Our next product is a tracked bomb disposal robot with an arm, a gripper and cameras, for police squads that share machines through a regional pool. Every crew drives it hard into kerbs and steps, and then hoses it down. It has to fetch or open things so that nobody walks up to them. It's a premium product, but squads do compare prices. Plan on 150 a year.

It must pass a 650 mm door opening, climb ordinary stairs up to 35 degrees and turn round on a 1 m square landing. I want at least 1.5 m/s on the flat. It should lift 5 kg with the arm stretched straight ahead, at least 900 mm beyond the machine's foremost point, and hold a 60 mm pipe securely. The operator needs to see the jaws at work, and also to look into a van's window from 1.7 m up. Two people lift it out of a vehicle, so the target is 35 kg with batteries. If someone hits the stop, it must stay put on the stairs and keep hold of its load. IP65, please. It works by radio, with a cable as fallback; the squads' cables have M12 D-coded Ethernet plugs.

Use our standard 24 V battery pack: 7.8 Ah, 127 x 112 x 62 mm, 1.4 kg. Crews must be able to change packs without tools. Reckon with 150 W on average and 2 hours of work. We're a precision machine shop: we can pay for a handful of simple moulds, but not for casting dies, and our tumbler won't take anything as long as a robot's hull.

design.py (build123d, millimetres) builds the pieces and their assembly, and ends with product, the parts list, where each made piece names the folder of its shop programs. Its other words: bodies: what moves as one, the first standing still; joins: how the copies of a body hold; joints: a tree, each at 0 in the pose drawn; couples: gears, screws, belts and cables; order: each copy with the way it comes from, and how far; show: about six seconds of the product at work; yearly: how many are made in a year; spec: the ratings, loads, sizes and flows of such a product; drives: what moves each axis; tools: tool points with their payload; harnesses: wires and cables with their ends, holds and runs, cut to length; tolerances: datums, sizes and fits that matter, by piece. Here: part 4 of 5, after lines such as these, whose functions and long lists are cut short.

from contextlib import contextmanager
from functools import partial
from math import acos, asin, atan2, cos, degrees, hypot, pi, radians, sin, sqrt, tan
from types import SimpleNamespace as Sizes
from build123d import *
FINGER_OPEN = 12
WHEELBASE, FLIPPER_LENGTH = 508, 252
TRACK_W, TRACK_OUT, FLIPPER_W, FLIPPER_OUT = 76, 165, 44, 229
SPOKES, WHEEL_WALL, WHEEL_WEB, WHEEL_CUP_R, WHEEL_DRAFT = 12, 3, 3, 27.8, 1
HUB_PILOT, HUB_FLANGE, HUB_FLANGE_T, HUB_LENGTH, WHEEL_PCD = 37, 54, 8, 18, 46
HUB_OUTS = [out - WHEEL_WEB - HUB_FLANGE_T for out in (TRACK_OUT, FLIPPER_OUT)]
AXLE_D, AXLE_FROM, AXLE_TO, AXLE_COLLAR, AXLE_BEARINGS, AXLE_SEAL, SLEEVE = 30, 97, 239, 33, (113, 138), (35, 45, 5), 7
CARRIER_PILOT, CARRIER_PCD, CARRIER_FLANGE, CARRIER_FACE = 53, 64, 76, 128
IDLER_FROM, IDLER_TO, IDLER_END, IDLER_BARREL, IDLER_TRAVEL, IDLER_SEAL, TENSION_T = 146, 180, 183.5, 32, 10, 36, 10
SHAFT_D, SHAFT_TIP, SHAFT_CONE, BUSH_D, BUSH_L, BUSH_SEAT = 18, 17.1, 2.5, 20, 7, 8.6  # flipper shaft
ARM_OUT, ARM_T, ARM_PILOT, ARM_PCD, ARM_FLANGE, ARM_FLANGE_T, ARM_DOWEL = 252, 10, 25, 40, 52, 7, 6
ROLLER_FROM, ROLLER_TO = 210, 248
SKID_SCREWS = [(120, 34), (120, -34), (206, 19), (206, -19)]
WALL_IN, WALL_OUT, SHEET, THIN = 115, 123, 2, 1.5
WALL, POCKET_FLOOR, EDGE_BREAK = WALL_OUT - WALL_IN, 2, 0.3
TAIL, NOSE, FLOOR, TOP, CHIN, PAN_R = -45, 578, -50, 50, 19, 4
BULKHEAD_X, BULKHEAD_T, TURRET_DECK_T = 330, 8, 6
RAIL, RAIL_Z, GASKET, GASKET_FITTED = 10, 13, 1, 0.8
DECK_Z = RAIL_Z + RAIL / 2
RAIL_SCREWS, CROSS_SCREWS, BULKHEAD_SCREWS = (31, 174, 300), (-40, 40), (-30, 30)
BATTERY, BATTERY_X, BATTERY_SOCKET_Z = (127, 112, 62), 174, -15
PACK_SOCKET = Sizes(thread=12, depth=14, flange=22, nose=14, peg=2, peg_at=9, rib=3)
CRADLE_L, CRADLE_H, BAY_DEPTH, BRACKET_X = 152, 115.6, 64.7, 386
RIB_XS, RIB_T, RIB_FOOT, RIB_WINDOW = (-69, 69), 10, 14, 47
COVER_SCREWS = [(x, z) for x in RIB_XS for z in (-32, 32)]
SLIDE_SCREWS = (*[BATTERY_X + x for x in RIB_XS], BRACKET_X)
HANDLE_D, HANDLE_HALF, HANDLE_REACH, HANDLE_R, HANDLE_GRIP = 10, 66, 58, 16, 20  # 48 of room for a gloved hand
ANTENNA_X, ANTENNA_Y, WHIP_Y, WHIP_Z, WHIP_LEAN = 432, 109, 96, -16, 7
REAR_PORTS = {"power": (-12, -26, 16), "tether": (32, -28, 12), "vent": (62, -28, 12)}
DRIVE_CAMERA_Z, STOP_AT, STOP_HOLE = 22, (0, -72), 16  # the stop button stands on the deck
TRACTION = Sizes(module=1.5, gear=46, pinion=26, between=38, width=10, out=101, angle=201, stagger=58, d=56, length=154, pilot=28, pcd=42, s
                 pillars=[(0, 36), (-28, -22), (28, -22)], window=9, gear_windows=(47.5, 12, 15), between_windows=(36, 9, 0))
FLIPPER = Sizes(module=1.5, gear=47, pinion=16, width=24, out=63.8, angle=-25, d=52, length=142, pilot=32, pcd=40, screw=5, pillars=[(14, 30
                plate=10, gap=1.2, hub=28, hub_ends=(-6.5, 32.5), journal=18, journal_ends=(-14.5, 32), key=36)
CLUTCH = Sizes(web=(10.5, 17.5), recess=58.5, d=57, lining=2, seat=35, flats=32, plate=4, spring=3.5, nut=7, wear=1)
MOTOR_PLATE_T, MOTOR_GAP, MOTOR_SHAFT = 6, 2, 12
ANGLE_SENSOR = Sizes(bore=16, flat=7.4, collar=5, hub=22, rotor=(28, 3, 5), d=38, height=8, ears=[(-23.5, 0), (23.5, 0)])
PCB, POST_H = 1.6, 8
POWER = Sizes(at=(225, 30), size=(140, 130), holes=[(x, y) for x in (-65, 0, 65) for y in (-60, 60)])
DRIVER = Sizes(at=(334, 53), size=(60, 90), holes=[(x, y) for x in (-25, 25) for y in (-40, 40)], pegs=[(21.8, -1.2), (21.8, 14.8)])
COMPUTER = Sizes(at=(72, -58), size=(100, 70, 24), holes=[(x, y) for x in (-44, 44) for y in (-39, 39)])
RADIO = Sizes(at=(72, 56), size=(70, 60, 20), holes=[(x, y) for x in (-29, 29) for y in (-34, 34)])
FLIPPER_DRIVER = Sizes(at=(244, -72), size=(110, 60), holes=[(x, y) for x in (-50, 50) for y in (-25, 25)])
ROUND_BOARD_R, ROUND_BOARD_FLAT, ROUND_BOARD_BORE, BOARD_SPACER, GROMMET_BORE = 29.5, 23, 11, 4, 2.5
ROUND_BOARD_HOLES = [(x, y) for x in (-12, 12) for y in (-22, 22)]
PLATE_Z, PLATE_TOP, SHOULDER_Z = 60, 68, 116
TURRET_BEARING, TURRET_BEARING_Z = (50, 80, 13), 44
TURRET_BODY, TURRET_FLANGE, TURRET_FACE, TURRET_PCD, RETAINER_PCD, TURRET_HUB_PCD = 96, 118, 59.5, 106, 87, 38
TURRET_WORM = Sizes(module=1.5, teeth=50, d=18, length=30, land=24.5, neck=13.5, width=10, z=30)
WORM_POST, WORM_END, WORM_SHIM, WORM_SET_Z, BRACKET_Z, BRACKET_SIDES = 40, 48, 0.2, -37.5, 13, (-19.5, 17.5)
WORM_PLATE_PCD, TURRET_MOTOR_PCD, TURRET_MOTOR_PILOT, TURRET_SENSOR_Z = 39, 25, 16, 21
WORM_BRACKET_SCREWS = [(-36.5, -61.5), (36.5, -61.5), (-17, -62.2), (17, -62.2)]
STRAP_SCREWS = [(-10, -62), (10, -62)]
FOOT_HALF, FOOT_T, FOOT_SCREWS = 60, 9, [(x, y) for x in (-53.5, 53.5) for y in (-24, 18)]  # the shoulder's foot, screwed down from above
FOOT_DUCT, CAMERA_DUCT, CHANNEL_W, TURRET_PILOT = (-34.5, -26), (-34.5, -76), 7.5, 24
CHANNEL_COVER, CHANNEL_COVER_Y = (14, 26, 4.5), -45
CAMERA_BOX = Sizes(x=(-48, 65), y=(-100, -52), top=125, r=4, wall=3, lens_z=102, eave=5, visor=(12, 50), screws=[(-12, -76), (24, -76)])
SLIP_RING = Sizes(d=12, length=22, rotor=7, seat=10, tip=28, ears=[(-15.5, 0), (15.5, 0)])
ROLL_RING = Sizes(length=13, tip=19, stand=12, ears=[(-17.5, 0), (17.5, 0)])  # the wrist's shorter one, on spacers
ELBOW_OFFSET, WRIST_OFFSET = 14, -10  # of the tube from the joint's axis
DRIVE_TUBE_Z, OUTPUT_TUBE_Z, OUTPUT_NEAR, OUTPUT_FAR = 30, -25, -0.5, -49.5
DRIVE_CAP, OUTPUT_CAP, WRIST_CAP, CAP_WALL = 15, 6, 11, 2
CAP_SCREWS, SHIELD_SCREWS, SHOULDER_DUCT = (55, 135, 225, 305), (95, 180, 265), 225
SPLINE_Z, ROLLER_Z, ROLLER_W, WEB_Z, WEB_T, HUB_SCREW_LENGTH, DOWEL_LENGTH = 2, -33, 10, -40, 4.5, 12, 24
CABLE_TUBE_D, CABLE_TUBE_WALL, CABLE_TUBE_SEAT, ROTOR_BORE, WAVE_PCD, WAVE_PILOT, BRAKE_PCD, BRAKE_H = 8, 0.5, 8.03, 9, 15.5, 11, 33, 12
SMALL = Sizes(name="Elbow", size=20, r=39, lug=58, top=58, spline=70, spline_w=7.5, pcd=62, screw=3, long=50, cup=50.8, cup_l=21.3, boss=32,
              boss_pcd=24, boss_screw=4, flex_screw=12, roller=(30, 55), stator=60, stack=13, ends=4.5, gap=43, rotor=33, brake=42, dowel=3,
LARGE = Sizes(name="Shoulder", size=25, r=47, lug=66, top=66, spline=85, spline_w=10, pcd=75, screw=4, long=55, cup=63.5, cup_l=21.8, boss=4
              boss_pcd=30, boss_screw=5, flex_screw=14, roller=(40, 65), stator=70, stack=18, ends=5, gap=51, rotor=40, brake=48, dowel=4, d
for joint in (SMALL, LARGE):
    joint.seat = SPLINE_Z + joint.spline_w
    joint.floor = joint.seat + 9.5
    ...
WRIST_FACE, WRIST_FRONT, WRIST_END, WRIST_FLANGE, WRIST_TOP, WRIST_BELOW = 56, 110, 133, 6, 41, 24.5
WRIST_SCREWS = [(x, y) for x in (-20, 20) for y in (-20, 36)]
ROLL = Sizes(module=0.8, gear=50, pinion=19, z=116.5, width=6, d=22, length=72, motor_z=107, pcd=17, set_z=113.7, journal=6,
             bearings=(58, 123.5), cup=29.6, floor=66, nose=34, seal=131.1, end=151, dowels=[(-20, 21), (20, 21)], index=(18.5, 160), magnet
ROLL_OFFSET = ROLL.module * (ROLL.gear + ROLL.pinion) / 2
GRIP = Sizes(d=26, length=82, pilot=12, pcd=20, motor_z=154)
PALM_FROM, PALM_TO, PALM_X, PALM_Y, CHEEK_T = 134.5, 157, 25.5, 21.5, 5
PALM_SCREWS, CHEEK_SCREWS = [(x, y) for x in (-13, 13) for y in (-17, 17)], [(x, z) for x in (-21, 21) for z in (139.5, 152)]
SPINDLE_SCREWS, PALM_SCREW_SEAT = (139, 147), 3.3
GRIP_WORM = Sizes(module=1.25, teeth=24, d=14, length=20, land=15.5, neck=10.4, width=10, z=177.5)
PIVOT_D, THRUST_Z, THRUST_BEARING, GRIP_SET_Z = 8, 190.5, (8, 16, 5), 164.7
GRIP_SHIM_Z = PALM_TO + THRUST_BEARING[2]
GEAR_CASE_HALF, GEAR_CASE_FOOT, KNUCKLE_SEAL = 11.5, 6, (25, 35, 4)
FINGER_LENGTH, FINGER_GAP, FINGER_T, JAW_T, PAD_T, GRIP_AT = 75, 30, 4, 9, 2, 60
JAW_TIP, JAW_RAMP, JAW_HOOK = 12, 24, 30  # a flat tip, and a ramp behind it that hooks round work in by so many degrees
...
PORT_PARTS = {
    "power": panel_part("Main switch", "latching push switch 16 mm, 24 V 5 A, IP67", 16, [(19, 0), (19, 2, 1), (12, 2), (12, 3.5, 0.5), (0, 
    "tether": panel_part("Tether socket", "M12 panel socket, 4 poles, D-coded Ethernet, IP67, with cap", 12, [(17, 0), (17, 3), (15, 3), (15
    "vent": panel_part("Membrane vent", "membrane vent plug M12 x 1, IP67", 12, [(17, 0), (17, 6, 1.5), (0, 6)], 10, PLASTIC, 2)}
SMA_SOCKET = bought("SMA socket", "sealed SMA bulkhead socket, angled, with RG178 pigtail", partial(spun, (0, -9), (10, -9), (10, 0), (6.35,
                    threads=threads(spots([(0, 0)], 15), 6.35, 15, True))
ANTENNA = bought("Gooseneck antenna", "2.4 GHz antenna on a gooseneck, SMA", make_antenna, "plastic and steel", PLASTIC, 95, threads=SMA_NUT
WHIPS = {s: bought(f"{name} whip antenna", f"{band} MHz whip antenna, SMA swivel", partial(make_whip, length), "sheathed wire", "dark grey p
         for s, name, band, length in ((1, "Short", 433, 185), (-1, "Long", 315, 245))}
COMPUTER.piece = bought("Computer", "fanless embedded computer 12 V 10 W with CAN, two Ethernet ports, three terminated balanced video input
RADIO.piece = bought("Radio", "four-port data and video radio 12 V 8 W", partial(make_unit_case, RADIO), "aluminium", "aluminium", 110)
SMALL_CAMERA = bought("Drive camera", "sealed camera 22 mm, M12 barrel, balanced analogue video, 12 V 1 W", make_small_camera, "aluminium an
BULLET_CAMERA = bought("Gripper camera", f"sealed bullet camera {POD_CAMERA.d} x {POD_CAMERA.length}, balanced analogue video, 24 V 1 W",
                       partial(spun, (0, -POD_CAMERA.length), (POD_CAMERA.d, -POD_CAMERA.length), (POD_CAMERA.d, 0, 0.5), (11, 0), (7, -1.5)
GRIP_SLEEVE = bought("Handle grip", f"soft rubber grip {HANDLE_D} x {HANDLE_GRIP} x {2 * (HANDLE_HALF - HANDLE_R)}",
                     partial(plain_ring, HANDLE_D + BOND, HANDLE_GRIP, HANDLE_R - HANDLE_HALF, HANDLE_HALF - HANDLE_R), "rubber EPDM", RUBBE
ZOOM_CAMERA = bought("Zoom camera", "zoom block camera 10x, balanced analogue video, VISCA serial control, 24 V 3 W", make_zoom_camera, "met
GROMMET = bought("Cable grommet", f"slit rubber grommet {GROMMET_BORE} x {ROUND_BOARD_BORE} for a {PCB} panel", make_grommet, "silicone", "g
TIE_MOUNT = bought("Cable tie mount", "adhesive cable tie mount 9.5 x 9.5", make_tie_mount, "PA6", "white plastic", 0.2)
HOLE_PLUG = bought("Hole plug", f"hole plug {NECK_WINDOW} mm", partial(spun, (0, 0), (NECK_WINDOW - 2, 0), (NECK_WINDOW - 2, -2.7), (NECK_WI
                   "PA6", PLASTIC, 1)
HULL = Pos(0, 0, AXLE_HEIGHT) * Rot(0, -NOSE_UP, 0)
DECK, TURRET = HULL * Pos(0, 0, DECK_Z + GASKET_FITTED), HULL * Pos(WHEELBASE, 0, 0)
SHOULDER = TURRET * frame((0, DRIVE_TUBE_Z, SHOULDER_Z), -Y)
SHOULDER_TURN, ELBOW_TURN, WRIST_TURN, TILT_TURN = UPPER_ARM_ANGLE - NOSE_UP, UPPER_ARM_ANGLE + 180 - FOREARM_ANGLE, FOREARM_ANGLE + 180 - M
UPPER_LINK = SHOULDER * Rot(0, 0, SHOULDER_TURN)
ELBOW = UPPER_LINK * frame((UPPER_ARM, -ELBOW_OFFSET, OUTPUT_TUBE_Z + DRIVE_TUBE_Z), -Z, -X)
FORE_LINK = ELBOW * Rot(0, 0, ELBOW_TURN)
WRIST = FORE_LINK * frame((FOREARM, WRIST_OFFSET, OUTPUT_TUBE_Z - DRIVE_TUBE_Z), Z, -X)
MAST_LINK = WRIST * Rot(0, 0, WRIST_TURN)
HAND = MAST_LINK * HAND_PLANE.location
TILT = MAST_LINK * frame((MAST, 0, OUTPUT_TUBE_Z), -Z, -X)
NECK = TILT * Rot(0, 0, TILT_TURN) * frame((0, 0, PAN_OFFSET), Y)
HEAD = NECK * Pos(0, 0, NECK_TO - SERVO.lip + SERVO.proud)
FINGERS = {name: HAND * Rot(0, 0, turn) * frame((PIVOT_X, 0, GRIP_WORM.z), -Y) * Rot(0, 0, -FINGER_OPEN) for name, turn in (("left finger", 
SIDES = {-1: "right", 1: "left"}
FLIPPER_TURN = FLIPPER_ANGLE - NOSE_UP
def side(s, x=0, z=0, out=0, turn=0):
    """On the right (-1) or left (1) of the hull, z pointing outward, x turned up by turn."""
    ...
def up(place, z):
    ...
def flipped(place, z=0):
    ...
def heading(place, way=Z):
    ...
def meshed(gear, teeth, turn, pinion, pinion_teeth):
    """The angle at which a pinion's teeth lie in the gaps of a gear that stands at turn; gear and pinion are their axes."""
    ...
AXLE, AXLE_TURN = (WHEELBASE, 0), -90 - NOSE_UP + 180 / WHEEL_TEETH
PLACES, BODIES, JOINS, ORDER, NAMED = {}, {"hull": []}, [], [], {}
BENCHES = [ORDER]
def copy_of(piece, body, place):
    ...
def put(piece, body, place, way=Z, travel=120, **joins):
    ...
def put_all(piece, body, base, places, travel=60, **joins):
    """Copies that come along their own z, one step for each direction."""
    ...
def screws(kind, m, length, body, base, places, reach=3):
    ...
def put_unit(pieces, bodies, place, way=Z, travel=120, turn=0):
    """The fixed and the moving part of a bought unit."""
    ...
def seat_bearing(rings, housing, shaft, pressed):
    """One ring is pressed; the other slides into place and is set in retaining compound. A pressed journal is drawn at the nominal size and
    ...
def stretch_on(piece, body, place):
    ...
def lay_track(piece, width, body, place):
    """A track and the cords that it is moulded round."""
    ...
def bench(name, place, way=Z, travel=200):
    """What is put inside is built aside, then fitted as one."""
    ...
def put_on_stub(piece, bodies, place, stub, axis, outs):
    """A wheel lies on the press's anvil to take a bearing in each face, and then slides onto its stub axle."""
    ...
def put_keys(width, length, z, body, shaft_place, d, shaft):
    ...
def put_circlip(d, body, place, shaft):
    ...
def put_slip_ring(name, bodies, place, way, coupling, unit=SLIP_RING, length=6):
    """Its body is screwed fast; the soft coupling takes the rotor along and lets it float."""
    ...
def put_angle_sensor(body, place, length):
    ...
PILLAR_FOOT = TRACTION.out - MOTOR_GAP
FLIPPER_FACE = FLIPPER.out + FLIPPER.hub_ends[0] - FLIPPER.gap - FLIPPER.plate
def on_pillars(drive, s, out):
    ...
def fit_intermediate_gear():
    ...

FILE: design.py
def fit_traction_motor(s):
    name, face = f"{SIDES[s]} motor", PILLAR_FOOT - MOTOR_PLATE_T
    gear = fit_intermediate_gear() if s > 0 else (AXLE, TRACTION.gear, AXLE_TURN)
    place, turn = side(s, *motor_axis(TRACTION, s), face), -s * meshed(*gear, motor_axis(TRACTION, s), TRACTION.pinion)
    with bench(f"{name} with plate", place, -Z):
        plate = put("Traction motor plate", "hull", place * Rot(0, 0, 180 * (s > 0)))
        put_all("Short pillar", "hull", Location(), on_pillars(TRACTION, s, PILLAR_FOOT), glue=plate)
        NAMED[name] = put_unit(TRACTION.motor, ("hull", name), place, -Z, turn=turn)
        screws("Countersunk", TRACTION.screw, 12, "hull", place, spots(ring(TRACTION.pcd, 4, 45), MOTOR_PLATE_T))
        NAMED[f"{name} pinion"] = put("Traction pinion", name, up(place, TRACTION.out - face) * Rot(0, 0, turn))
        put(PINION_WASHER, name, up(place, TRACTION.out - face + TRACTION.width))
        screws("Button", 4, 10, name, place, spots([(0, 0)], TRACTION.out - face + TRACTION.width + 1.2))
    screws("Countersunk", 5, 40, "hull", Location(), on_pillars(TRACTION, s, WALL_OUT))
    put_all(LOCK_NUT, "hull", Location(), [flipped(p) for p in on_pillars(TRACTION, s, face)], 20)


def fit_gear_plate(piece, journal, out, way):
    """With its two bushes, whose flanges look along way."""
    plate, face = put(piece, "hull", side(1, *motor_axis(FLIPPER), out)), out + FLIPPER.plate * (way.Z > 0)
    for bush, axis in ((flanged_bush(journal, BUSH_L), AXLE), (flanged_bush(FLIPPER.journal, BUSH_L), motor_axis(FLIPPER))):
        put(bush, "hull", side(1, *axis) * frame((0, 0, face), way), press=plate)
    return plate


def fit_clutch():
    """The nut is drawn up until the gear slips at its torque."""
    place, shaft = up(SHAFT, FLIPPER.out), put("Flipper shaft", "flippers", SHAFT)
    put_keys(5, *SHAFT_KEY, "flippers", SHAFT, SHAFT_D, shaft)
    put("Clutch hub", "flippers", place, travel=230, glue=shaft)
    slide_on = partial(put, body="flippers", way=-Z, travel=380)
    slide_on(CLUTCH_LINING, place=up(place, CLUTCH.web[1]))
    bush = slide_on(CLUTCH_BUSH, place=up(place, sum(CLUTCH.web) / 2))
    slide_on("Flipper gear", place=place, press=bush)
    slide_on(CLUTCH_LINING, place=up(place, CLUTCH.web[0] - CLUTCH.lining))
    slide_on("Clutch plate", place=up(place, CLUTCH.plate_z))
    slide_on(CLUTCH_SPRING, place=up(place, CLUTCH.spring_z))
    slide_on(CLUTCH_NUT, place=up(place, CLUTCH.spring_z - CLUTCH.nut))


def fit_flipper_drive():
    name, place, turn = "flipper motor", side(1, *motor_axis(FLIPPER), FLIPPER_FACE), -meshed(AXLE, FLIPPER.gear, FLIPPER_TURN, motor_axis(FLIPPER), FLIPPER.pinion)
    with bench("flipper gearbox", SHAFT, -Z, 300):
        plate = fit_gear_plate("Flipper motor plate", SHAFT_D, FLIPPER_FACE, Z)
        put_all("Long pillar", "hull", Location(), on_pillars(FLIPPER, 1, FLIPPER_FACE + FLIPPER.plate), glue=plate)
        sensor = flipped(side(1, WHEELBASE, turn=FLIPPER_SENSOR_TURN), FLIPPER_FACE)
        put_angle_sensor("flippers", sensor, 8)
        NAMED[name] = put_unit(FLIPPER.motor, ("hull", name), place * Rot(0, 0, 45), -Z, turn=turn - 45)
        screws("Countersunk", FLIPPER.screw, 20, "hull", place, spots(ring(FLIPPER.pcd, 4), FLIPPER.plate))
        put("Pinion spacer", name, up(place, FLIPPER.out - FLIPPER_FACE))
        put("Flipper pinion", name, up(place, FLIPPER.out - FLIPPER_FACE) * Rot(0, 0, turn))
        with bench("flipper shaft", SHAFT, travel=380):
            fit_clutch()
        screws("Set", 3, 4, "flippers", sensor, [SENSOR_SET_SCREW])
        with bench("flipper outer plate", SHAFT):
            plate = fit_gear_plate("Flipper outer plate", FLIPPER.hub, PILLAR_FOOT - FLIPPER.plate, -Z)
            put_all("Short pillar", "hull", Location(), on_pillars(FLIPPER, 1, PILLAR_FOOT), glue=plate)
    screws("Countersunk", 5, 75, "hull", Location(), on_pillars(FLIPPER, 1, WALL_OUT))


def put_sealed_screw(m, length, place):
    """For setting a track's tension in the field."""
    put(SEAL_WASHERS[m], "hull", place)
    put(screw("Cap", m, length, "nylon patch"), "hull", up(place, 1), travel=length + 3)


def fit_side_plate(s):
    hand, axle = SIDES[s], side(s, WHEELBASE, turn=AXLE_TURN)
    drive, fixed = f"{hand} track", side(s, WHEELBASE)
    put(f"{hand.capitalize()} side plate", "hull", side(s, out=WALL_IN))
    with bench(f"{hand} carrier", axle):
        carrier = put("Bearing carrier", "hull", fixed)
        with bench(f"{hand} axle", axle, -Z):
            shaft = NAMED[f"{hand} axle"] = put("Drive axle", drive, axle)
            stretch_on(o_ring(SHAFT_D, 1.2), drive, up(axle, AXLE_TO - (BUSH_L + BUSH_SEAT) / 2))
            put(flanged_bush(SHAFT_D, BUSH_L), drive, up(axle, AXLE_TO), press=shaft)
            for out, way in zip(AXLE_BEARINGS, (-Z, Z)):
                seat_bearing(put_unit(rated_bearing(6906), ("hull", drive), up(axle, out), way), carrier, shaft, pressed=shaft)
        put("Seal sleeve", drive, up(axle, HUB_OUTS[0] - SLEEVE), glue=shaft)
        put(SHAFT_SEAL, "hull", up(fixed, SEAL_OUT), press=carrier)
    screws("Countersunk", 4, 12, "hull", fixed, spots(ring(CARRIER_PCD, 6), CARRIER_FACE))
    put_keys(4, *AXLE_KEYS[0], drive, axle, AXLE_D, shaft)
    NAMED[f"{hand} gear"] = put("Axle gear", drive, up(axle, TRACTION.out), -Z)
    put_circlip(AXLE_D, drive, flipped(axle, TRACTION.out), shaft)
    fit_traction_motor(s)
    with bench(f"{hand} idler axle", side(s)):
        NAMED[f"{hand} idler axle"] = put("Idler axle", "hull", side(s))
        put(o_ring(IDLER_SEAL, 2), "hull", side(s, out=WALL_OUT + 0.75), -Z)
    put("Tension block", "hull", side(s, out=WALL_IN - TENSION_T), -Z)
    put_sealed_screw(6, 80, side(s, out=IDLER_END))
    socket = side(s, BATTERY_X, BATTERY_SOCKET_Z, WALL_OUT, turn=90 + 90 * s)
    NAMED[f"{hand} socket"] = put(BATTERY_SOCKET, "hull", socket)
    put(panel_nut(PACK_SOCKET.thread, 15), "hull", flipped(socket, -WALL), travel=40)


BOARD_Z = FLOOR - SHEET + POST_H
SHAFT = side(1, WHEELBASE, turn=FLIPPER_TURN)
WHIP_SOCKETS = {s: frame((TAIL, s * WHIP_Y, WHIP_Z), -X, Z) for s in SIDES}


def fit_hull():
    fit_side_plate(1)
    fit_flipper_drive()
    put("Bulkhead", "hull", HULL * frame((BULKHEAD_X, 0, 0), X), Y)
    put("Deck frame", "hull", HULL)
    screws("Button", 4, 16, "hull", HULL, [frame((BULKHEAD_X - RAIL, y, RAIL_Z), -X) for y in CROSS_SCREWS])
    with bench("right side", side(-1), travel=320):
        fit_side_plate(-1)
    screws("Countersunk", 4, 16, "hull", HULL, [frame((x, s * WALL_OUT, z), Y * s) for x, z in WALL_SCREWS for s in SIDES])
    with bench("floor", HULL, Vector(0, 0, -1)):
        pan = put("Floor pan", "hull", HULL)
        put_all(FLOOR_POST, "hull", HULL, spots(FLOOR_POSTS, FLOOR - SHEET), press=pan)
    screws("Button", 4, 10, "hull", HULL, PAN_FIXINGS + [rear_wall(y, RAIL_Z) for y in CROSS_SCREWS])
    for place in JACK_SCREWS:
        put_sealed_screw(5, 35, HULL * place)
    handle = HULL * Pos(TAIL - SHEET, 0, RAIL_Z) * Rot(0, 0, 180)
    with bench("handle", handle, X):
        rod = put("Handle", "hull", handle)
        grip = copy_of(GRIP_SLEEVE, "hull", handle * frame((HANDLE_REACH, 0, 0), Y))
        BENCHES[-1].append({"put": [grip], "along": rod})
        JOINS.append([grip, rod, "glue"])
    screws("Cap", 5, 20, "hull", HULL, HANDLE_SCREWS)
    for port, (y, z, m) in REAR_PORTS.items():
        NAMED[port] = put(PORT_PARTS[port], "hull", HULL * rear_wall(y, z))
        put(panel_nut(m, m + 3), "hull", HULL * frame((TAIL, y, z), X), travel=40)
    for s, place in WHIP_SOCKETS.items():
        NAMED[f"{SIDES[s]} whip"] = put(SMA_SOCKET, "hull", HULL * place, -Z, (28, 120))
        put(panel_nut(6.35, 8), "hull", up(HULL * place, SHEET))
    lens = HULL * frame((NOSE, 0, DRIVE_CAMERA_Z), X)
    NAMED["drive camera"] = put(SMALL_CAMERA, "hull", lens, -Z, 30)
    put(panel_nut(12, 15), "hull", up(lens, SHEET))
    for s in SIDES:  # each slides under the bulkhead, on the side where its motor ends
        NAMED[f"{SIDES[s]} driver"] = put("Traction driver", "hull", HULL * Pos(DRIVER.at[0], -s * DRIVER.at[1], BOARD_Z), Vector(-1, 0, 0.3), (55, 120))
    put("Power board", "hull", HULL * Pos(*POWER.at, BOARD_Z))
    put("Flipper driver", "hull", HULL * Pos(*FLIPPER_DRIVER.at, BOARD_Z))
    screws("Button", 3, 5, "hull", HULL, spots(BOARD_POSTS, BOARD_Z + PCB))
    for unit in (COMPUTER, RADIO):
        put(unit.piece, "hull", HULL * Pos(*unit.at, BOARD_Z))
        NAMED["hull fitted"] = screws("Button", 3, 5, "hull", HULL, spots(floor_posts(unit), BOARD_Z + 2))


# ---------------------------------------------------------------- running gear
WHEEL_MIDDLE = HUB_FLANGE_T + WHEEL_WEB


def close_wheel(half, body, hub_place):
    outer = put(half, body, up(hub_place, WHEEL_MIDDLE))
    put("Wheel clamp ring", body, up(hub_place, WHEEL_MIDDLE + WHEEL_WEB))
    screws("Button", 4, 16, body, hub_place, spots(ring(WHEEL_PCD, 6, 30), WHEEL_MIDDLE + WHEEL_WEB + SHEET))
    return outer


def fit_running_gear(s):
    hand, axle, cradle = SIDES[s], side(s, WHEELBASE, turn=AXLE_TURN), side(s, BATTERY_X, out=WALL_OUT)
    drive, idler, tip = f"{hand} track", f"{hand} idler", f"{hand} tip roller"
    put("Battery cradle", "hull", cradle)
    for x in SLIDE_SCREWS:
        put("Rail bracket" if x == BRACKET_X else "Cradle rib", "hull", side(s, x, out=WALL_OUT) * frame((0, 0, 0), -X, Z), X)
    screws("Cap", 5, 20, "hull", side(s), spots(RIB_SCREWS, WALL_OUT + RIB_FOOT), BAY_DEPTH)
    for way in (1, -1):
        rail = HULL * frame((0, s * TRACK_OUT, way * CRADLE_H / 2), -Y * way)
        put("Slide rail", "hull", rail, Y)
        screws("Button", 4, 16, "hull", rail, [frame((x, 8, 0), Y) for x in SLIDE_SCREWS])
    with bench(f"{hand} idler hub", side(s)):
        hub = put("Idler hub", idler, side(s, turn=AXLE_TURN))
        for out, way in ((IDLER_FROM, -Z), (IDLER_TO - 5, Z)):
            seat_bearing(put_unit(ball_bearing(6803), (idler, "hull"), side(s, out=out), way), hub, NAMED[f"{hand} idler axle"], pressed=hub)
    put_circlip(17, "hull", side(s, out=IDLER_TO), NAMED[f"{hand} idler axle"])
    main, outboard = (up(axle, out) for out in HUB_OUTS)
    put_keys(4, *AXLE_KEYS[1], drive, axle, AXLE_D, NAMED[f"{hand} axle"])
    put("Wheel hub", drive, main)
    wheels, loop = {idler: (idler, side(s, out=HUB_OUTS[0], turn=AXLE_TURN)), f"{hand} drive wheel": (drive, main)}, HULL * frame((0, s * TRACK_OUT, 0), -Y)
    for body, place in wheels.values():
        put("Wheel half", body, flipped(place, WHEEL_MIDDLE), -Z, 150)
    with bench(drive, side(s), travel=150):
        NAMED[drive] = lay_track("Track", TRACK_W, "hull", loop)
    for name, (body, place) in wheels.items():
        NAMED[name] = close_wheel("Wheel half", body, place)
    put("Hub spacer", drive, up(main, HUB_LENGTH))
    put_circlip(AXLE_D, drive, up(axle, AXLE_CLIP), NAMED[f"{hand} axle"])
    put_keys(4, *AXLE_KEYS[2], drive, axle, AXLE_D, NAMED[f"{hand} axle"])
    with bench(f"{hand} flipper wheel", axle):
        put("Wheel hub", drive, outboard)
        put("Flipper wheel half", drive, flipped(outboard, WHEEL_MIDDLE), -Z)
        NAMED[f"{hand} flipper wheel"] = close_wheel("Flipper wheel half", drive, outboard)
    arm = side(s, WHEELBASE, turn=FLIPPER_TURN)
    end, face = arm * Pos(FLIPPER_LENGTH, 0), ARM_OUT + ARM_T
    with bench(f"{hand} flipper", arm):
        plate = put("Flipper arm", "flippers", up(arm, ARM_OUT))
        hub = put("Flipper hub", "flippers", arm, -Z)
        put("Thrust ring", "flippers", arm, -Z, press=hub)
        screws("Countersunk", 4, 16, "flippers", arm, spots(ring(ARM_PCD, 6, 30), face))
        for place in spots(ring(ARM_PCD, 3), face - 16.5):
            JOINS.append([put(dowel(ARM_DOWEL, 16), "flippers", arm * place, travel=20, press=hub), plate, "press"])
        put("Flipper guide", "flippers", up(arm, ARM_OUT), -Z)
        put("Flipper skid", "flippers", up(arm, face))
        screws("Button", 4, 25, "flippers", arm, spots(SKID_SCREWS, face + THIN))
    put(RELEASE_PIN, "flippers", arm * RELEASE_PIN_PLACE, travel=35, snap=hub)
    # The cords don't stretch: the track goes round wheel and roller while the tip axle is still free, and its screw goes in last.
    with bench(tip, arm, -Z):
        pin = put("Tip axle", "flippers", end)
        NAMED[tip] = put_on_stub("Tip roller", (tip, "flippers"), end, pin, end, (ROLLER_FROM, ROLLER_TO - BEARINGS[6801][2]))
        put_circlip(12, "flippers", flipped(end, ROLLER_FROM), pin)
    loop = side(-1, WHEELBASE, 0, -s * FLIPPER_OUT, FLIPPER_TURN)
    NAMED[f"{hand} flipper track"] = lay_track("Flipper track", FLIPPER_W, "flippers", loop)
    put(WASHER, "flippers", up(end, face))
    screws("Button", 6, 20, "flippers", end, spots([(0, 0)], face + 1.6))


# ---------------------------------------------------------------- arm
def fit_joint(name, j, housing, fixed, moving, place, link, duct=0):
    """Builds a joint into its drive housing: motor, brake, reducer, output bearing, encoder and driver."""
    rotor, shield = f"{name} rotor", up(place, j.top) * Rot(0, 0, duct)
    case = put(housing, fixed, place)
    front = put_unit(ball_bearing(6804), (fixed, rotor), up(place, j.floor - 7))
    stator = put(j.motor[0], fixed, up(place, j.stack_z) * Rot(0, 0, duct), glue=case)
    with bench(rotor, place):
        shaft = put(f"{j.name} rotor shaft", rotor, place)
        NAMED[f"{name} motor"] = [stator, put(j.motor[1], rotor, up(place, j.stack_z), glue=shaft)]
        put(j.brakes[1], rotor, up(place, j.stack_z + j.stack), glue=shaft)
    wave = put(j.wave_generator, rotor, place, -Z)
    screws("Cap", 2.5, 8, rotor, place, spots(ring(WAVE_PCD, 4), j.seat - 5.5, -Z))
    with bench(f"{name} end shield", place):
        lid = put(f"{j.name} end shield", fixed, shield)
        rear = put_unit(ball_bearing(6801), (fixed, rotor), up(shield, -7), -Z)
        NAMED[f"{name} brake"] = put(j.brakes[0], fixed, up(shield, -7), -Z)
        screws("Countersunk", 2.5, 12, fixed, shield, spots(ring(BRAKE_PCD, 3), 0))
    seat_bearing(front, case, shaft, pressed=shaft)
    seat_bearing(rear, lid, shaft, pressed=shaft)
    screws("Cap", 2.5, 8, fixed, shield, spots(on_rim(j, SHIELD_SCREWS), 0))
    put(j.circular_spline, fixed, place, -Z)
    with bench(f"{name} output", place, -Z):
        put(f"{j.name} nose", fixed, place)
        stretch_on(o_ring(j.spline - 3, 2), fixed, up(place, -5.15))
        put_unit(roller_bearing(*j.roller, ROLLER_W), (fixed, moving), up(place, ROLLER_Z), -Z)
        hub = put(f"{j.name} output hub", moving, link)
        put_all(dowel(j.dowel), moving, link, spots(ring(j.dowel_pcd, 4), j.cup_z + j.boss_t - 0.3, -Z), 30, press=hub)
        NAMED[f"{name} reducer"] = [wave, put(j.flexspline, moving, link)]
        put(f"{j.name} cup washer", moving, up(link, j.cup_z + j.boss_t))
        screws("Cap", j.boss_screw, j.flex_screw, moving, link, spots(ring(j.boss_pcd, 8, 22.5), j.cup_z + j.boss_t + THIN))
        duct_tube = put(f"{j.name} cable tube", moving, link, glue=hub)
    put(f"{j.name} retainer", fixed, up(place, ROLLER_Z - SHEET), -Z)
    screws("Cap", j.screw, j.long, fixed, place, spots(ring(j.pcd, 12, 15), ROLLER_Z - SHEET, -Z))
    put(OUTPUT_MAGNET, moving, up(shield, -0.2), glue=duct_tube)
    NAMED[f"{name} driver"] = fit_round_board("Joint driver", fixed, shield)


def fit_round_board(piece, body, place):
    put_all(spacer(BOARD_SPACER), body, place, spots(ROUND_BOARD_HOLES, 0))
    name = put(piece, body, up(place, BOARD_SPACER))
    screws("Cap", 2.5, 10, body, place, spots(ROUND_BOARD_HOLES, BOARD_SPACER + PCB))
    NAMED[f"grommet of {name}"] = put(GROMMET, body, up(place, BOARD_SPACER), travel=20, press=name)
    return name


def fit_turret():
    deck, worm = TOP + TURRET_DECK_T, TURRET * worm_frame(0)
    put("Turret deck", "hull", TURRET)
    with bench("turret bearing", TURRET):
        put("Turret housing", "hull", TURRET)
        put_unit(roller_bearing(*TURRET_BEARING), ("hull", "turret"), up(TURRET, TURRET_BEARING_Z), -Z)
        put("Turret retainer", "hull", flipped(TURRET, TURRET_BEARING_Z))
        screws("Countersunk", 3, 10, "hull", TURRET, spots(ring(RETAINER_PCD, 12, 15), TURRET_BEARING_Z - 3, -Z))
        put("Turret hub", "turret", TURRET)
        put(o_ring(84, 2), "hull", up(TURRET, TURRET_FACE - 0.35))
    screws("Countersunk", 4, 8, "hull", TURRET, spots(TURRET_SCREWS, TURRET_FACE))
    with bench("turret wheel", TURRET, -Z):
        wheel = put("Turret worm wheel", "turret", TURRET * Rot(0, 0, -90))
        stub = put("Turret sleeve", "turret", TURRET, -Z, glue=wheel)
        coupling = put(SOFT_COUPLING, "turret", up(TURRET, BRACKET_Z + 2 + SLIP_RING.tip), glue=stub)
    with bench("turret drive", TURRET, Vector(0, -1, -0.02).normalized()):
        bracket = put("Worm bracket", "hull", TURRET)
        shaft = put("Turret worm", "turret worm", worm)
        put(SHIM, "turret worm", up(worm, WORM_POST - WORM_SHIM))
        for z, way in ((-WORM_END, -Z), (WORM_POST, Z)):
            seat_bearing(put_unit(rated_bearing(7000), ("hull", "turret worm"), up(worm, z), way), bracket, shaft, pressed=shaft)
        put("Worm end plate", "hull", up(worm, WORM_END))
        with bench("turret motor", worm, -Z):
            put("Worm end plate", "hull", up(worm, -WORM_END - 5))
            NAMED["turret motor"] = put_unit(TURRET_MOTOR, ("hull", "turret worm"), up(worm, -WORM_END - 5), -Z)
            screws("Countersunk", 3, 10, "hull", worm, spots(ring(TURRET_MOTOR_PCD, 4), -WORM_END))
        JOINS.append([NAMED["turret motor"][1], shaft, "glue"])
        screws("Cap", 3, 10, "hull", worm, spots(WORM_PLATE_SCREWS, WORM_END + 5) + spots(WORM_PLATE_SCREWS, -WORM_END - 5, -Z))
        screws("Set", 3, 4, "turret worm", worm, [frame((0, -6.5, WORM_SET_Z), -Y)])
    screws("Countersunk", 4, 12, "hull", TURRET, spots(WORM_BRACKET_SCREWS, deck))
    put("Turret plate", "turret", TURRET)
    screws("Countersunk", 5, 30, "turret", TURRET, spots(TURRET_HUB_SCREWS, PLATE_TOP))
    for s in SIDES:
        NAMED[f"{SIDES[s]} antenna"] = put(SMA_SOCKET, "hull", HULL * Pos(ANTENNA_X, s * ANTENNA_Y, TOP), -Z)
        put(panel_nut(6.35, 8), "hull", HULL * Pos(ANTENNA_X, s * ANTENNA_Y, deck))
    with bench("turret slip ring", TURRET, -Z):
        put("Slip ring strap", "hull", up(TURRET, BRACKET_Z - 3))
        put_slip_ring("turret ring", ("hull", "turret"), up(TURRET, BRACKET_Z + 2), Z, coupling)
        put_all(spacer(TURRET_SENSOR_Z - BRACKET_Z), "hull", TURRET, spots(ANGLE_SENSOR.ears, BRACKET_Z))
        put_angle_sensor("turret", up(TURRET, TURRET_SENSOR_Z), 16)
    NAMED["channel open"] = screws("Cap", 3, 10, "hull", TURRET, spots(STRAP_SCREWS, BRACKET_Z - 3, -Z))
    put("Channel cover", "turret", TURRET * Pos(FOOT_DUCT[0], CHANNEL_COVER_Y, PLATE_TOP - THIN))
    with bench("shoulder", TURRET):
        fit_joint("shoulder", LARGE, "Shoulder drive housing", "turret", "upper arm", SHOULDER, UPPER_LINK, SHOULDER_DUCT)
    NAMED["shoulder fixed"] = screws("Cap", 5, 16, "turret", TURRET, spots(FOOT_SCREWS, PLATE_TOP + FOOT_T))


def fit_tube(piece, housing, j, body, link):
    case = put(housing, body, link)
    put(CABLE_BUSH, body, flipped(link, WEB_Z), travel=30, glue=case)
    name = put(piece, body, link * Pos(j.lug, 0, OUTPUT_TUBE_Z), X, glue=case)
    put_all(RIVET, body, link, collar_rivets(j, 0, OUTPUT_TUBE_Z), 20, stake=name)
    return name


def screw_to_hub(j, body, link):
    screws("Cap", j.boss_screw, HUB_SCREW_LENGTH, body, link, spots(ring(j.boss_pcd, 8, 22.5), WEB_Z, -Z))


def fit_link(body, j, link, name, offset, place, next_body, next_link):
    with bench(body, link, -Z, (45, 200)):
        pipe = fit_tube(f"{body.capitalize()} tube", f"{j.name} output housing", j, body, link)
        NAMED[f"{body} tie"] = put(TIE_MOUNT, body, flipped(link * Pos(j.r - 10, 0), WEB_Z - WEB_T), travel=30, glue=f"{j.name} output housing-1")
        with bench(name, link, X):
            fit_joint(name, SMALL, f"{name.capitalize()} drive housing", body, next_body, place, next_link)
        JOINS.append([pipe, f"{name.capitalize()} drive housing-1", "glue"])
        put_all(RIVET, body, place, collar_rivets(SMALL, offset, DRIVE_TUBE_Z), 20, stake=pipe)
    screw_to_hub(j, body, link)


def fit_finger(body, place):
    put("Finger plate", body, up(place, -FINGER_GAP / 2 - FINGER_T), -Z)
    jaw = put("Jaw", body, place)
    put("Finger plate", body, up(place, FINGER_GAP / 2))
    screws("Button", 3, 10, body, place, [p for s in (-1, 1) for p in spots(FINGER_HUB_SCREWS + JAW_SCREWS, s * (FINGER_GAP / 2 + FINGER_T), Z * s)])
    put("Tip pad", body, place * frame((JAW_FACE, FINGER_LENGTH - JAW_TIP / 2, 0), -X), travel=12, glue=jaw)
    put("Jaw pad", body, place * Pos(*on_ramp(JAW_RAMP / 2)) * Rot(0, 0, JAW_HOOK) * frame((0, 0, 0), -X), travel=12, glue=jaw)


ROLL_RING.z = WRIST_FACE - ROLL_RING.stand

def fit_wrist_roll():
    motor, turn = HAND * Pos(0, ROLL_OFFSET, ROLL.motor_z), meshed((0, 0), ROLL.gear, 0, (0, ROLL_OFFSET), ROLL.pinion)
    housing = put("Roll housing", "mast", HAND)
    put_all(dowel(3, 12), "mast", HAND, spots(ROLL.dowels, WRIST_FRONT - 6.5), 20, press=housing)
    put(INDEX_SWITCH, "mast", flipped(HAND * Pos(*polar(*ROLL.index)), ROLL.z - 3.5), -Z, glue=housing)
    rear = put_unit(ball_bearing(6803), ("mast", "hand"), up(HAND, ROLL.bearings[0]))
    NAMED["roll motor"] = put_unit(ROLL_MOTOR, ("mast", "roll motor"), motor, -Z, turn=turn)
    screws("Countersunk", 2.5, 8, "mast", HAND, spots(ROLL_MOTOR_SCREWS, WRIST_FRONT))
    put("Roll pinion", "roll motor", up(motor, ROLL.z - ROLL.motor_z) * Rot(0, 0, turn), glue=NAMED["roll motor"][1])
    screws("Set", 3, 3, "roll motor", motor * Rot(0, 0, turn), [frame((0, -4.5, ROLL.set_z - ROLL.motor_z), -Y)])
    with bench("roll spindle", HAND):
        spindle = put("Roll spindle", "hand", HAND)
        put(INDEX_MAGNET, "hand", flipped(HAND * Pos(*polar(ROLL.magnet, ROLL.index[1])), ROLL.z + 1.5), glue=spindle)
        coupling = put(SOFT_COUPLING, "hand", up(HAND, ROLL_RING.z + ROLL_RING.tip), -Z, glue=spindle)
        stretch_on(o_ring(ROLL.nose - 2, 1.5), "hand", up(HAND, ROLL.seal))
    with bench("roll cover", HAND):
        cover = put("Roll cover", "mast", HAND)
        front = put_unit(rated_bearing(6707), ("mast", "hand"), up(HAND, ROLL.bearings[1]), -Z)
        put(ROLL_BUSH, "mast", HAND * Pos(0, ROLL_OFFSET, GEAR_ROOM), -Z, press=cover)
    seat_bearing(rear, housing, spindle, pressed=housing)
    seat_bearing(front, cover, spindle, pressed=cover)
    put_all(spacer(ROLL_RING.stand), "mast", HAND, spots(ROLL_RING.ears, WRIST_FACE, -Z))
    put_slip_ring("roll ring", ("mast", "hand"), up(HAND, ROLL_RING.z), -Z, coupling, ROLL_RING, 20)


def fit_gripper():
    turn = 270 - GRIP_WORM.teeth * FINGER_OPEN
    worm = HAND * Rot(0, 0, turn)
    put("Palm", "hand", HAND)
    NAMED["grip motor"] = put_unit(GRIP_MOTOR, ("hand", "grip worm"), up(HAND, GRIP.motor_z), -Z, turn=turn)
    screws("Countersunk", 3, 8, "hand", HAND, spots(ring(GRIP.pcd, 4, 45), PALM_TO))
    put_unit(THRUST_WASHERS, ("hand", "grip worm"), flipped(HAND, GRIP_SHIM_Z), -Z)  # takes the thrust when the fingers push outward
    put(GRIP_SHIM, "grip worm", up(worm, GRIP_SHIM_Z))
    put("Grip worm", "grip worm", up(worm, GRIP_WORM.z), glue=NAMED["grip motor"][1])
    screws("Set", 3, 3, "grip worm", worm, [frame((0, -5, GRIP_SET_Z), -Y)])
    with bench("grip gear case", HAND, travel=45):
        case = put("Grip gear case", "hand", HAND)
        JOINS.append([put_unit(THRUST_WASHERS, ("hand", "grip worm"), up(HAND, THRUST_Z), -Z)[0], case, "press"])
        for body, place in FINGERS.items():
            put("Knuckle wheel", body, (place if body == "left finger" else flipped(place)) * Rot(0, 0, -KNUCKLE_TURN), travel=50)
            put_all(FINGER_SEAL, "hand", place, [frame((0, 0, s * (GEAR_CASE_HALF - KNUCKLE_SEAL[2])), Z * s) for s in (-1, 1)], 25, press=case)
    BENCHES[-1][-1] |= {"lead": pi * GRIP_WORM.module, "at": HAND.position}  # the worm screws in between the wheels
    screws("Cap", 3, 25, "hand", HAND, spots(PALM_SCREWS, PALM_FROM + PALM_SCREW_SEAT, -Z))
    for body, place in FINGERS.items():
        fit_finger(body, place)
    put_all("Gripper cheek", "hand", HAND, [frame((0, s * PALM_Y, 0), Y * s, -X * s) for s in (-1, 1)])
    screws("Button", 3, 10, "hand", HAND, cheek_screws(CHEEK_SCREWS, PALM_Y + CHEEK_T))
    for place in FINGERS.values():
        pin = put("Pivot pin", "hand", place)
        for end in (up(place, PALM_Y + CHEEK_T), flipped(place, -PALM_Y - CHEEK_T)):
            put_circlip(PIVOT_D, "hand", end, pin)


def fit_servo(name, bodies, place, turn=0):
    NAMED[name] = put_unit(HEAD_SERVO, bodies, up(place, -SERVO.lip), -Z, turn=turn)
    screws("Countersunk", 2.5, 8, bodies[0], place, spots(ring(SERVO.pcd, 4, 45), 0))


def fit_mast():
    pipe, foot = fit_tube("Mast tube", "Wrist output housing", SMALL, "mast", MAST_LINK), TILT * frame((EYE_LENGTH, 0, 0), X)
    with bench("mast head", MAST_LINK, X):
        put("Tilt eye", "mast", TILT)
        put("Mast sleeve", "mast", foot, glue=pipe)
        screws("Cap", 4, 12, "mast", foot, spots(EYE_SCREWS, SLEEVE_WALL))
        fit_servo("tilt servo", ("mast", "neck"), up(TILT, EYE_HALF), TILT_TURN)
    put_all(RIVET, "mast", foot, SLEEVE_RIVETS, 20, stake=pipe)


def fit_head():
    with bench("neck", NECK, -Y):
        neck = put("Neck", "neck", NECK)
        fit_servo("pan servo", ("neck", "head"), up(NECK, NECK_TO))
    screws("Cap", 2.5, 10, "neck", NECK * NECK_FLANGE, spots(ring(SERVO.flange_pcd, 4, 45), 0), 45)
    coupling = put(SOFT_COUPLING, "head", up(NECK, NECK_FROM + 2 + SLIP_RING.tip), -Z, 40, glue=NAMED["pan servo"][1])
    with bench("neck cap", NECK, -Z):
        put("Neck cap", "neck", up(NECK, NECK_FROM - 4))
        put_slip_ring("pan ring", ("neck", "head"), up(NECK, NECK_FROM + 2), Z, coupling)
    screws("Button", 2.5, 8, "neck", NECK, spots(NECK_SCREWS, NECK_FROM - 4, -Z))
    shell = put("Head frame", "head", HEAD)
    screws("Cap", 2.5, 8, "head", HEAD, spots(ring(SERVO.flange_pcd, 4, 45), HEAD_WALL))
    screws("Button", 2.5, 16, "head", HEAD, [on_face(y, LAMP_Z) for y in LAMP_SCREWS])
    put_all(spacer(8), "head", HEAD, [flipped(on_face(y, LAMP_Z, -HEAD_FACE)) for y in LAMP_SCREWS], 20)
    put("Lamp board", "head", HEAD * on_face(0, LAMP_Z, -HEAD_FACE - 8 - PCB), -Z, 15)
    put_all(SMALL_NUT, "head", HEAD, [flipped(on_face(y, LAMP_Z, -HEAD_FACE - 8 - PCB)) for y in LAMP_SCREWS], 10)
    put(ZOOM_CAMERA, "head", HEAD, -Y)
    put("Head roof", "head", up(HEAD, HEAD_H))
    screws("Button", 3, 8, "head", HEAD, spots(ZOOM_SCREWS[2:], HEAD_H))
    screws("Button", 3, 10, "head", HEAD, spots(ZOOM_SCREWS[:2], HEAD_H + SHEET))
    put("Lens window", "head", HEAD * on_face(0, LENS_Z, -SHEET), glue=shell)
    NAMED["arm fitted"] = put("Lamp window", "head", HEAD * on_face(0, LAMP_Z, -SHEET), glue=shell)
    put(HOLE_PLUG, "neck", NECK * frame((0, -EYE_R, 0), -Y), glue=neck)
    for s in SIDES:
        put("Head cover", "head", HEAD * frame((0, s * (HEAD_HALF + SHEET / 2) + SHEET / 2, 0), -Y), -Z * s)
    screws("Button", 3, 8, "head", HEAD, cheek_screws(HEAD_SCREWS, HEAD_HALF + SHEET))


def fit_cap(piece, j, body, place, height, length, turn=0):
    put(piece, body, place, travel=30)
    screws("Cap", 2.5, length, body, place, spots(on_rim(j, CAP_SCREWS, turn), height - 3))


def close_up():
    """Liquid gasket closes the metal faces of hull, caps and covers, and thread lock the through holes"""
    fit_cap("Shoulder drive cap", LARGE, "turret", up(SHOULDER, LARGE.top), DRIVE_CAP, 20, SHOULDER_DUCT)
    fit_cap("Elbow drive cap", SMALL, "upper arm", up(ELBOW, SMALL.top), DRIVE_CAP, 20)
    fit_cap("Wrist drive cap", SMALL, "forearm", up(WRIST, SMALL.top), DRIVE_CAP, 20)
    fit_cap("Shoulder output cap", LARGE, "upper arm", flipped(UPPER_LINK, OUTPUT_FAR), OUTPUT_CAP, 8)
    fit_cap("Elbow output cap", SMALL, "forearm", flipped(FORE_LINK, OUTPUT_FAR), OUTPUT_CAP, 8)
    pod = MAST_LINK * on_pod_seat([(0, 0)], GASKET_FITTED)[0]
    put("Pod gasket", "mast", up(pod, -GASKET_FITTED))
    with bench("camera pod", pod):
        case = put("Camera pod", "mast", pod)
        put(BULLET_CAMERA, "mast", pod * POD_LENS, glue=case)
    put_all(screw("Button", 3, 8, "nylon patch"), "mast", pod, spots(POD_SCREWS, 3), 11)
    fit_cap("Wrist output cap", SMALL, "mast", flipped(MAST_LINK, OUTPUT_FAR), WRIST_CAP, 12)
    put("Tilt cap", "mast", flipped(TILT, -EYE_HALF))
    screws("Cap", 2.5, 12, "mast", flipped(TILT, -EYE_HALF), spots(EYE_CAP_SCREWS, EYE_CAP - 3))
    put("Camera box", "turret", TURRET)
    screws("Button", 4, 10, "turret", TURRET, spots(CAMERA_BOX.screws, PLATE_TOP + CAMERA_BOX.wall), 60)
    lens = TURRET * frame((CAMERA_BOX.x[1], CAMERA_DUCT[1], CAMERA_BOX.lens_z), X)
    NAMED["turret camera"] = put(SMALL_CAMERA, "turret", up(lens, -CAMERA_BOX.wall), -Z, (20, 70))
    put(panel_nut(12, 15), "turret", lens)
    put("Camera lid", "turret", up(TURRET, CAMERA_BOX.top))
    screws("Button", 3, 8, "turret", TURRET, spots(CAMERA_LID_SCREWS, CAMERA_BOX.top + SHEET))
    put("Deck gasket", "hull", up(HULL, DECK_Z), travel=80)
    with bench("deck", HULL, travel=80):
        put("Deck", "hull", DECK)
        put(STOP_BUTTON, "hull", DECK * Pos(*STOP_AT, SHEET))
        put(panel_nut(STOP_HOLE, STOP_HOLE + 3), "hull", flipped(DECK * Pos(*STOP_AT)))
    screws("Button", 4, 10, "hull", DECK, spots(DECK_SCREWS, SHEET))
    for s in SIDES:
        put(ANTENNA, "hull", HULL * Pos(ANTENNA_X, s * ANTENNA_Y, TOP + TURRET_DECK_T + 2.5), travel=40)
        put(WHIPS[s], "hull", up(HULL * WHIP_SOCKETS[s], SHEET + 2.5) * Rot(0, 0, WHIP_LEAN * (s > 0)))  # the left one leans clear of the folded elbow
        cover = side(s, BATTERY_X, out=WALL_OUT + THIN + BAY_DEPTH, turn=90 + 90 * s)
        put(BATTERY_PACK, "hull", up(cover, -BAY_DEPTH))
        with bench(f"{SIDES[s]} battery cover", cover):
            door = put("Battery cover", "hull", cover)
            put("Battery pad", "hull", flipped(cover), glue=door)
            if s < 0:
                put("Placard", "hull", up(cover, THIN), glue=door)
        put_all(THUMB_SCREW, "hull", cover, spots(COVER_SCREWS, THIN))


fit_hull()
with bench("turret deck", TURRET):
    fit_turret()
screws("Button", 4, 12, "hull", HULL, spots(TURRET_DECK_SCREWS, TOP + TURRET_DECK_T))
screws("Button", 3, 8, "hull", HULL, [outside_pan(p) for p in NOSE_SCREWS])
for which in SIDES:
    fit_running_gear(which)
fit_link("upper arm", LARGE, UPPER_LINK, "elbow", ELBOW_OFFSET, ELBOW, "forearm", FORE_LINK)
fit_link("forearm", SMALL, FORE_LINK, "wrist", WRIST_OFFSET, WRIST, "mast", MAST_LINK)
with bench("mast", MAST_LINK, -Z):
    fit_mast()
screw_to_hub(SMALL, "mast", MAST_LINK)
fit_round_board("Hand driver", "mast", flipped(MAST_LINK, WEB_Z - WEB_T))
with bench("wrist roll", HAND):
    fit_wrist_roll()
NAMED["wrist fixed"] = screws("Cap", 4, 70, "mast", HAND, spots(WRIST_SCREWS, WRIST_FRONT + WRIST_FLANGE))
with bench("gripper", HAND):
    fit_gripper()
screws("Countersunk", 3, 12, "hand", HAND, across_spindle(PALM_X))
fit_head()
close_up()

# ================================================================ axes, gearing and drives
JOINTS, COUPLES, DRIVES = [], [], []


def hinge(name, on, place, span=None, moves=None, way=Z):
    JOINTS.append({"name": name, "type": "hinge", "on": on, "moves": moves or name, "at": place.position, "axis": heading(place, way), **({"range": span} if span else {})})


def couple(follows, drive, ratio, between, **more):
    COUPLES.append({"follows": follows, "drive": drive, "between": between, **({"ratio": ratio} if ratio else {}), **more})


def driven(name, by, rated, peak, speed, brake):
    DRIVES.append({"joint": name, "by": NAMED[by], "rated": rated, "peak": peak, "speed": speed, "brake": brake})


hinge("flippers", "hull", TURRET, way=-Y)
hinge("flipper motor", "hull", side(1, *motor_axis(FLIPPER), FLIPPER.out), way=-Z)
couple("flipper motor", "flippers", -FLIPPER.gear / FLIPPER.pinion, ["Flipper pinion-1", "Flipper gear-1"])
driven("flippers", "flipper motor", 118, 157, 30, True)
for which, word in SIDES.items():
    hinge(f"{word} track", "hull", side(which, WHEELBASE, out=TRACK_OUT), way=Z * which)
    hinge(f"{word} motor", "hull", side(which, *motor_axis(TRACTION, which), TRACTION.out), way=Z * which)
    hinge(f"{word} idler", "hull", side(which, out=TRACK_OUT), way=Z * which)
    hinge(f"{word} tip roller", "flippers", side(which, WHEELBASE, 0, FLIPPER_OUT, FLIPPER_TURN) * Pos(FLIPPER_LENGTH, 0), way=Z * which)
    couple(f"{word} idler", f"{word} track", 1, [NAMED[f"{word} idler"], NAMED[f"{word} drive wheel"]], belt=NAMED[f"{word} track"])
    couple(f"{word} tip roller", f"{word} track", None, [NAMED[f"{word} tip roller"], NAMED[f"{word} flipper wheel"]], belt=NAMED[f"{word} flipper track"])
    driven(f"{word} track", f"{word} motor", 10.6, 22, 1320, True)
hinge("intermediate gear", "hull", side(1, *intermediate_axis(), TRACTION.out))
couple("intermediate gear", "left track", -TRACTION.gear / TRACTION.between, ["Intermediate gear-1", NAMED["left gear"]])
couple("left motor", "intermediate gear", -TRACTION.between / TRACTION.pinion, [NAMED["left motor pinion"], "Intermediate gear-1"])
couple("right motor", "right track", -TRACTION.gear / TRACTION.pinion, [NAMED["right motor pinion"], NAMED["right gear"]])
hinge("turret", "hull", up(TURRET, TURRET_BEARING_Z))
hinge("turret worm", "hull", TURRET * worm_frame(0))
couple("turret worm", "turret", -TURRET_WORM.teeth, ["Turret worm-1", "Turret worm wheel-1"])
driven("turret", "turret motor", 30, 50, 25, True)
# Within these ranges the computer keeps the links clear of each other and of the hull.
hinge("shoulder", "turret", SHOULDER, [-20 - SHOULDER_TURN, 200 - SHOULDER_TURN], "upper arm")
hinge("elbow", "upper arm", ELBOW, [11 - ELBOW_TURN, 351 - ELBOW_TURN], "forearm")
hinge("wrist", "forearm", WRIST, [10 - WRIST_TURN, 350 - WRIST_TURN], "mast")
for word, parent, where, rating in (("shoulder", "turret", SHOULDER, (140, 176, 15)), ("elbow", "upper arm", ELBOW, (64, 92, 20)), ("wrist", "forearm", WRIST, (64, 92, 30))):
    hinge(f"{word} rotor", parent, where)
    couple(f"{word} rotor", word, -160, NAMED[f"{word} reducer"], unit=True)
    driven(word, f"{word} motor", *rating, True)
hinge("wrist roll", "mast", up(HAND, ROLL.z), moves="hand")
hinge("roll motor", "mast", HAND * Pos(0, ROLL_OFFSET, ROLL.z))
couple("roll motor", "wrist roll", -ROLL.gear / ROLL.pinion, ["Roll pinion-1", "Roll spindle-1"])
driven("wrist roll", "roll motor", 4.7, 7, 60, False)
hinge("grip", "hand", FINGERS["left finger"], [-FINGER_OPEN, 90 - FINGER_OPEN], "left finger", -Z)
hinge("right finger", "hand", FINGERS["right finger"], [-FINGER_OPEN, 90 - FINGER_OPEN], way=-Z)
hinge("grip worm", "hand", up(HAND, GRIP_WORM.z))
couple("grip worm", "grip", -GRIP_WORM.teeth, ["Grip worm-1", "Knuckle wheel-1"])
couple("right finger", "grip worm", -1 / GRIP_WORM.teeth, ["Knuckle wheel-2", "Grip worm-1"])
driven("grip", "grip motor", 10, 15, 30, False)
hinge("head tilt", "mast", TILT, [-20 - TILT_TURN, 200 - TILT_TURN], "neck")
hinge("head pan", "neck", HEAD, moves="head")
driven("head tilt", "tilt servo", 2.4, 4.8, 60, False)
driven("head pan", "pan servo", 2.4, 4.8, 60, False)

# ================================================================ wiring
# Rails
#   PACK  24 V: two batteries, 25 A fuse each. A diode from each feeds the main switch.
#   ON    24 V, 3 A behind 4 A: through the main switch; feeds the converters of the power board.
#   +12V  3 A: computer and radio; drive camera and turret camera behind 0.5 A.
#   RUN   24 V, 2 A behind 3 A: from ON through the stop button. It feeds the relays' coils and every brake, and enables the bridges of tracks, flippers, turret,
#         shoulder, elbow and wrist, so these stop even if a relay sticks or a motor feeds the rail. It goes up the arm on a wire of its own, fused 1.25 A.
#   +24V  charged from RUN through a resistor, then joined to each battery by a 30 A relay. The power board reads both batteries' volts and thermistors,
#         closes a relay only when its battery matches the rail, and checks after each stop that this rail and the arm's have fallen.
#         Fused 20 A for each track, 10 A for flippers and turret, and 4 A for the arm, which has a third relay, so that hand and head stop with RUN too.
#         Behind that relay, and on each joint driver, a suppressor diode clamps the rail and the processor reads it.
#         The computer keeps the arm under 3 A: at full load its joints move in turn, or more slowly.
#         In the arm, each brake and the gripper camera are fused 0.5 A, and the mast 2 A.
#   +3V3  0.6 A: made on each board for its processor and sensors.
# Drivers, all on the computer's CAN bus, which ends in 120 ohm on the power board and on the lamp board
#   Track motors, brakes, Hall sensors and encoders: the two traction drivers, by "phases" and "sense".
#   Flipper and turret motors, brakes and encoders: the flipper driver, by "motor"; their absolute angle sensors by "angle".
#   Shoulder, elbow and wrist motors, Hall sensors and brakes: the joint drivers, by "motor", "Halls" and "brake"; each driver reads its joint's encoder ring.
#   Roll and grip motors and encoders, roll index, gripper camera: the hand driver; the grip's leads pass the roll slip ring, and it finds its zero by shutting.
#   Tilt and pan servos: drivers of their own, on the arm's bus.
#   Lamp and zoom camera: the lamp board, which the bus reaches through the pan slip ring; it dims the lamp, and sends zoom and focus on a serial line.
# Video: drive camera, turret camera and arm have a pair each to the computer; the hand driver switches the arm's pair to the gripper camera or the zoom camera.
CAN, VIDEO = ["CANH", "CANL"], ["VIDEO_A", "VIDEO_B"]
DRIVE_VIDEO, TURRET_VIDEO, HAND_VIDEO, HEAD_VIDEO = ([f"{camera}_{net}" for net in VIDEO] for camera in ("DRIVE", "TURRET", "HAND", "HEAD"))
HAND_BUS, MAST_BUS, RUN_BUS = ["+24V", "GND", *CAN, *VIDEO], ["MAST_24V", "GND", *CAN, *HEAD_VIDEO], ["RUN", "GND", *CAN]
ARM_BUS, ARM_FEED = [*HAND_BUS, "RUN"], ["ARM_24V", *HAND_BUS[1:], "ARM_RUN"]
COMPUTER_BUS = ["+12V", "GND", *CAN, *VIDEO, *TURRET_VIDEO, *DRIVE_VIDEO]
DRIVE_LINE, TURRET_LINE = (["CAMERA_12V", "GND", *pair] for pair in (DRIVE_VIDEO, TURRET_VIDEO))
HAND_LINE, ZOOM_LINE, BRAKE_LINE = ["CAMERA_24V", "GND", *HAND_VIDEO], ["MAST_24V", "GND", *HEAD_VIDEO, "ZOOM_TX", "ZOOM_RX"], ["BRAKE_24V", "BRAKE"]
HALLS = ["+3V3", "GND", "HALL_U", "HALL_V", "HALL_W"]
TRACTION_SENSE = ["RUN", "BRAKE", *HALLS, "ENC_A", "ENC_B"]
ETHERNET = ["TX_P", "RX_P", "TX_N", "RX_N"]
COLOURS = ["red", "brown", "yellow", "green", "blue", "white", "orange", "violet", "grey", "pink"]
SECTIONS = {"AWG28": 0.08, "AWG26": 0.14, "AWG24": 0.25, "AWG22": 0.34}
SENSOR_CABLE, DATA_CABLE, PAIRS_CABLE, BUS_CABLE = 3, 3.3, 3.8, 4.8  # across their jackets
HARNESSES = []
# Free lengths from each end or hold to the next
CUT_LENGTHS = {
    "Left battery": [65], "Left thermistor": [42], "Left track supply": [85], "Left track CAN": [100, 55], "Left track phases": [42], "Left track sense": [60],
    "Right battery": [120], "Right thermistor": [95], "Right track supply": [105], "Right track CAN": [68, 55], "Right track phases": [43, 60], "Right track sense": [45, 75],
    "Flipper driver supply": [65], "Computer": [65], "Radio supply": [65], "Radio link": [55], "Tether": [95], "Power button": [105, 110], "Stop button": [130, 105, 110],
    "Left whip": [70], "Right whip": [85, 120], "Flipper motor": [95, 135, 60], "Flipper angle": [39, 80, 75, 110], "Drive camera": [17, 85, 115, 70, 100],
    "Left antenna": [120, 110, 145], "Right antenna": [110, 105, 265], "Turret motor": [100], "Turret angle": [85, 110, 145], "Arm feed": [115, 105, 65],
    "Turret camera feed": [120, 105, 85], "Turret": [118], "Turret camera": [213], "Shoulder to elbow": [17, 160, 565], "Elbow to wrist": [17, 140, 540],
    "Shoulder motor": [60], "Shoulder brake": [65], "Shoulder Halls": [60], "Elbow motor": [50], "Elbow brake": [55], "Elbow Halls": [50], "Wrist motor": [50],
    "Wrist brake": [55], "Wrist Halls": [50], "Wrist to hand": [17, 125, 20], "Roll motor": [50], "Grip feed": [50], "Grip motor": [80], "Roll index": [65],
    "Gripper camera": [161], "Mast": [555], "Neck": [100], "Pan feed": [32], "Head": [70], "Zoom camera": [50],
}


def sensor_line(signal):
    return ["+3V3", "GND", signal]


def brushed(motor):
    return [f"{motor}_M1", f"{motor}_M2", "+3V3", "GND", f"{motor}_A", f"{motor}_B"]


def braked(motor):
    return [*brushed(motor), "RUN", f"{motor}_BRAKE"]


def via(place, *points):
    return [(place * Pos(p)).position for p in points]


def plug(board, ref):
    return {"board": board, "ref": ref, "keyed": "by a label that names its socket"}


def terminal(copy, by, place, at, out, row, **more):
    return {"on": copy, "by": by, "at": via(place, at)[0], "out": heading(place, out), "row": heading(place, row), **more}


def lead(copy, place, at, out, row, pitch=1.2):
    return terminal(copy, "lead", place, at, out, row, pitch=pitch)


def taped(copy, place, at, along):
    return {"by": "tape", "on": copy, "at": via(place, at)[0], "along": heading(place, along)}


def threaded(end):
    return {**end, "fitted_in_place": True}


def cores(nets, gauge=28, amps=0.2, start="a", first=1):
    """Pin to pin; the first two carry the power."""
    size = lambda k: f"AWG{gauge if k < 2 else 22 if gauge < 22 else 28} PTFE"
    return [[net, f"{start}.{k + 1}", f"b.{k + first}", f"{size(k)} {'black' if net == 'GND' else COLOURS[k]}", amps if k < 2 else 0.1] for k, net in enumerate(nets)]


def with_stop_line(nets, gauge, amps):
    """The last wire carries the three brakes of the arm."""
    return [*cores(nets[:-1], gauge, amps), [nets[-1], f"a.{len(nets)}", f"b.{len(nets)}", "AWG26 PTFE orange", 0.8]]


def fine_stranded(wires):
    return [[*ends, size.replace("PTFE", "PTFE flex"), amps] for *ends, size, amps in wires]


def phases(nets, size, amps):
    return [[net, f"a.{k}", f"b.{k}", f"{size} {COLOURS[k + 1]}", amps] for k, net in enumerate(nets, 1)]


def heavy_pair(net, amps):
    return [["GND", "a.1", "b.1", "AWG14 silicone black", amps], [net, "a.2", "b.2", "AWG14 silicone red", amps]]


def jacketed(wires, d):
    """The wires as the cores of one cable, d across."""
    core = lambda net, a, b, size, amps: [net, a[2:], b[2:], f"{size.split()[-1]} {SECTIONS[size.split()[0]]} mm2", amps]
    return {"kind": f"{len(wires)}x0.08 twisted cable", "d": d, "from": "a", "to": "b", "cores": [core(*wire) for wire in wires]}


def harness(name, after, a, way, b, wires=None, cover="twisted", jacket=None):
    """One run from a to b along points and holds; without wires it is a coax."""
    lengths, holds = iter(CUT_LENGTHS.get(name, [])), {}
    run = ["a", next(lengths, 0)]
    for stop in way:
        if isinstance(stop, dict):
            holds[f"h{len(holds) + 1}"] = stop
        run += [f"h{len(holds)}", next(lengths, 0)] if isinstance(stop, dict) else [stop]
    loose = wires and not jacket
    content = {"wires": wires} if loose else {"cables": [jacketed(wires, jacket) if wires else {"kind": "RG178 coax", "d": 1.8, "from": "a", "to": "b"}]}
    HARNESSES.append({"name": name, "after": after, "ends": {"a": a, "b": b}, "holds": holds, "runs": [{"via": [*run, "b"], **({"cover": cover} if loose and cover else {})}], **content})


power, flipper_driver = partial(plug, "Power board-1"), partial(plug, "Flipper driver-1")
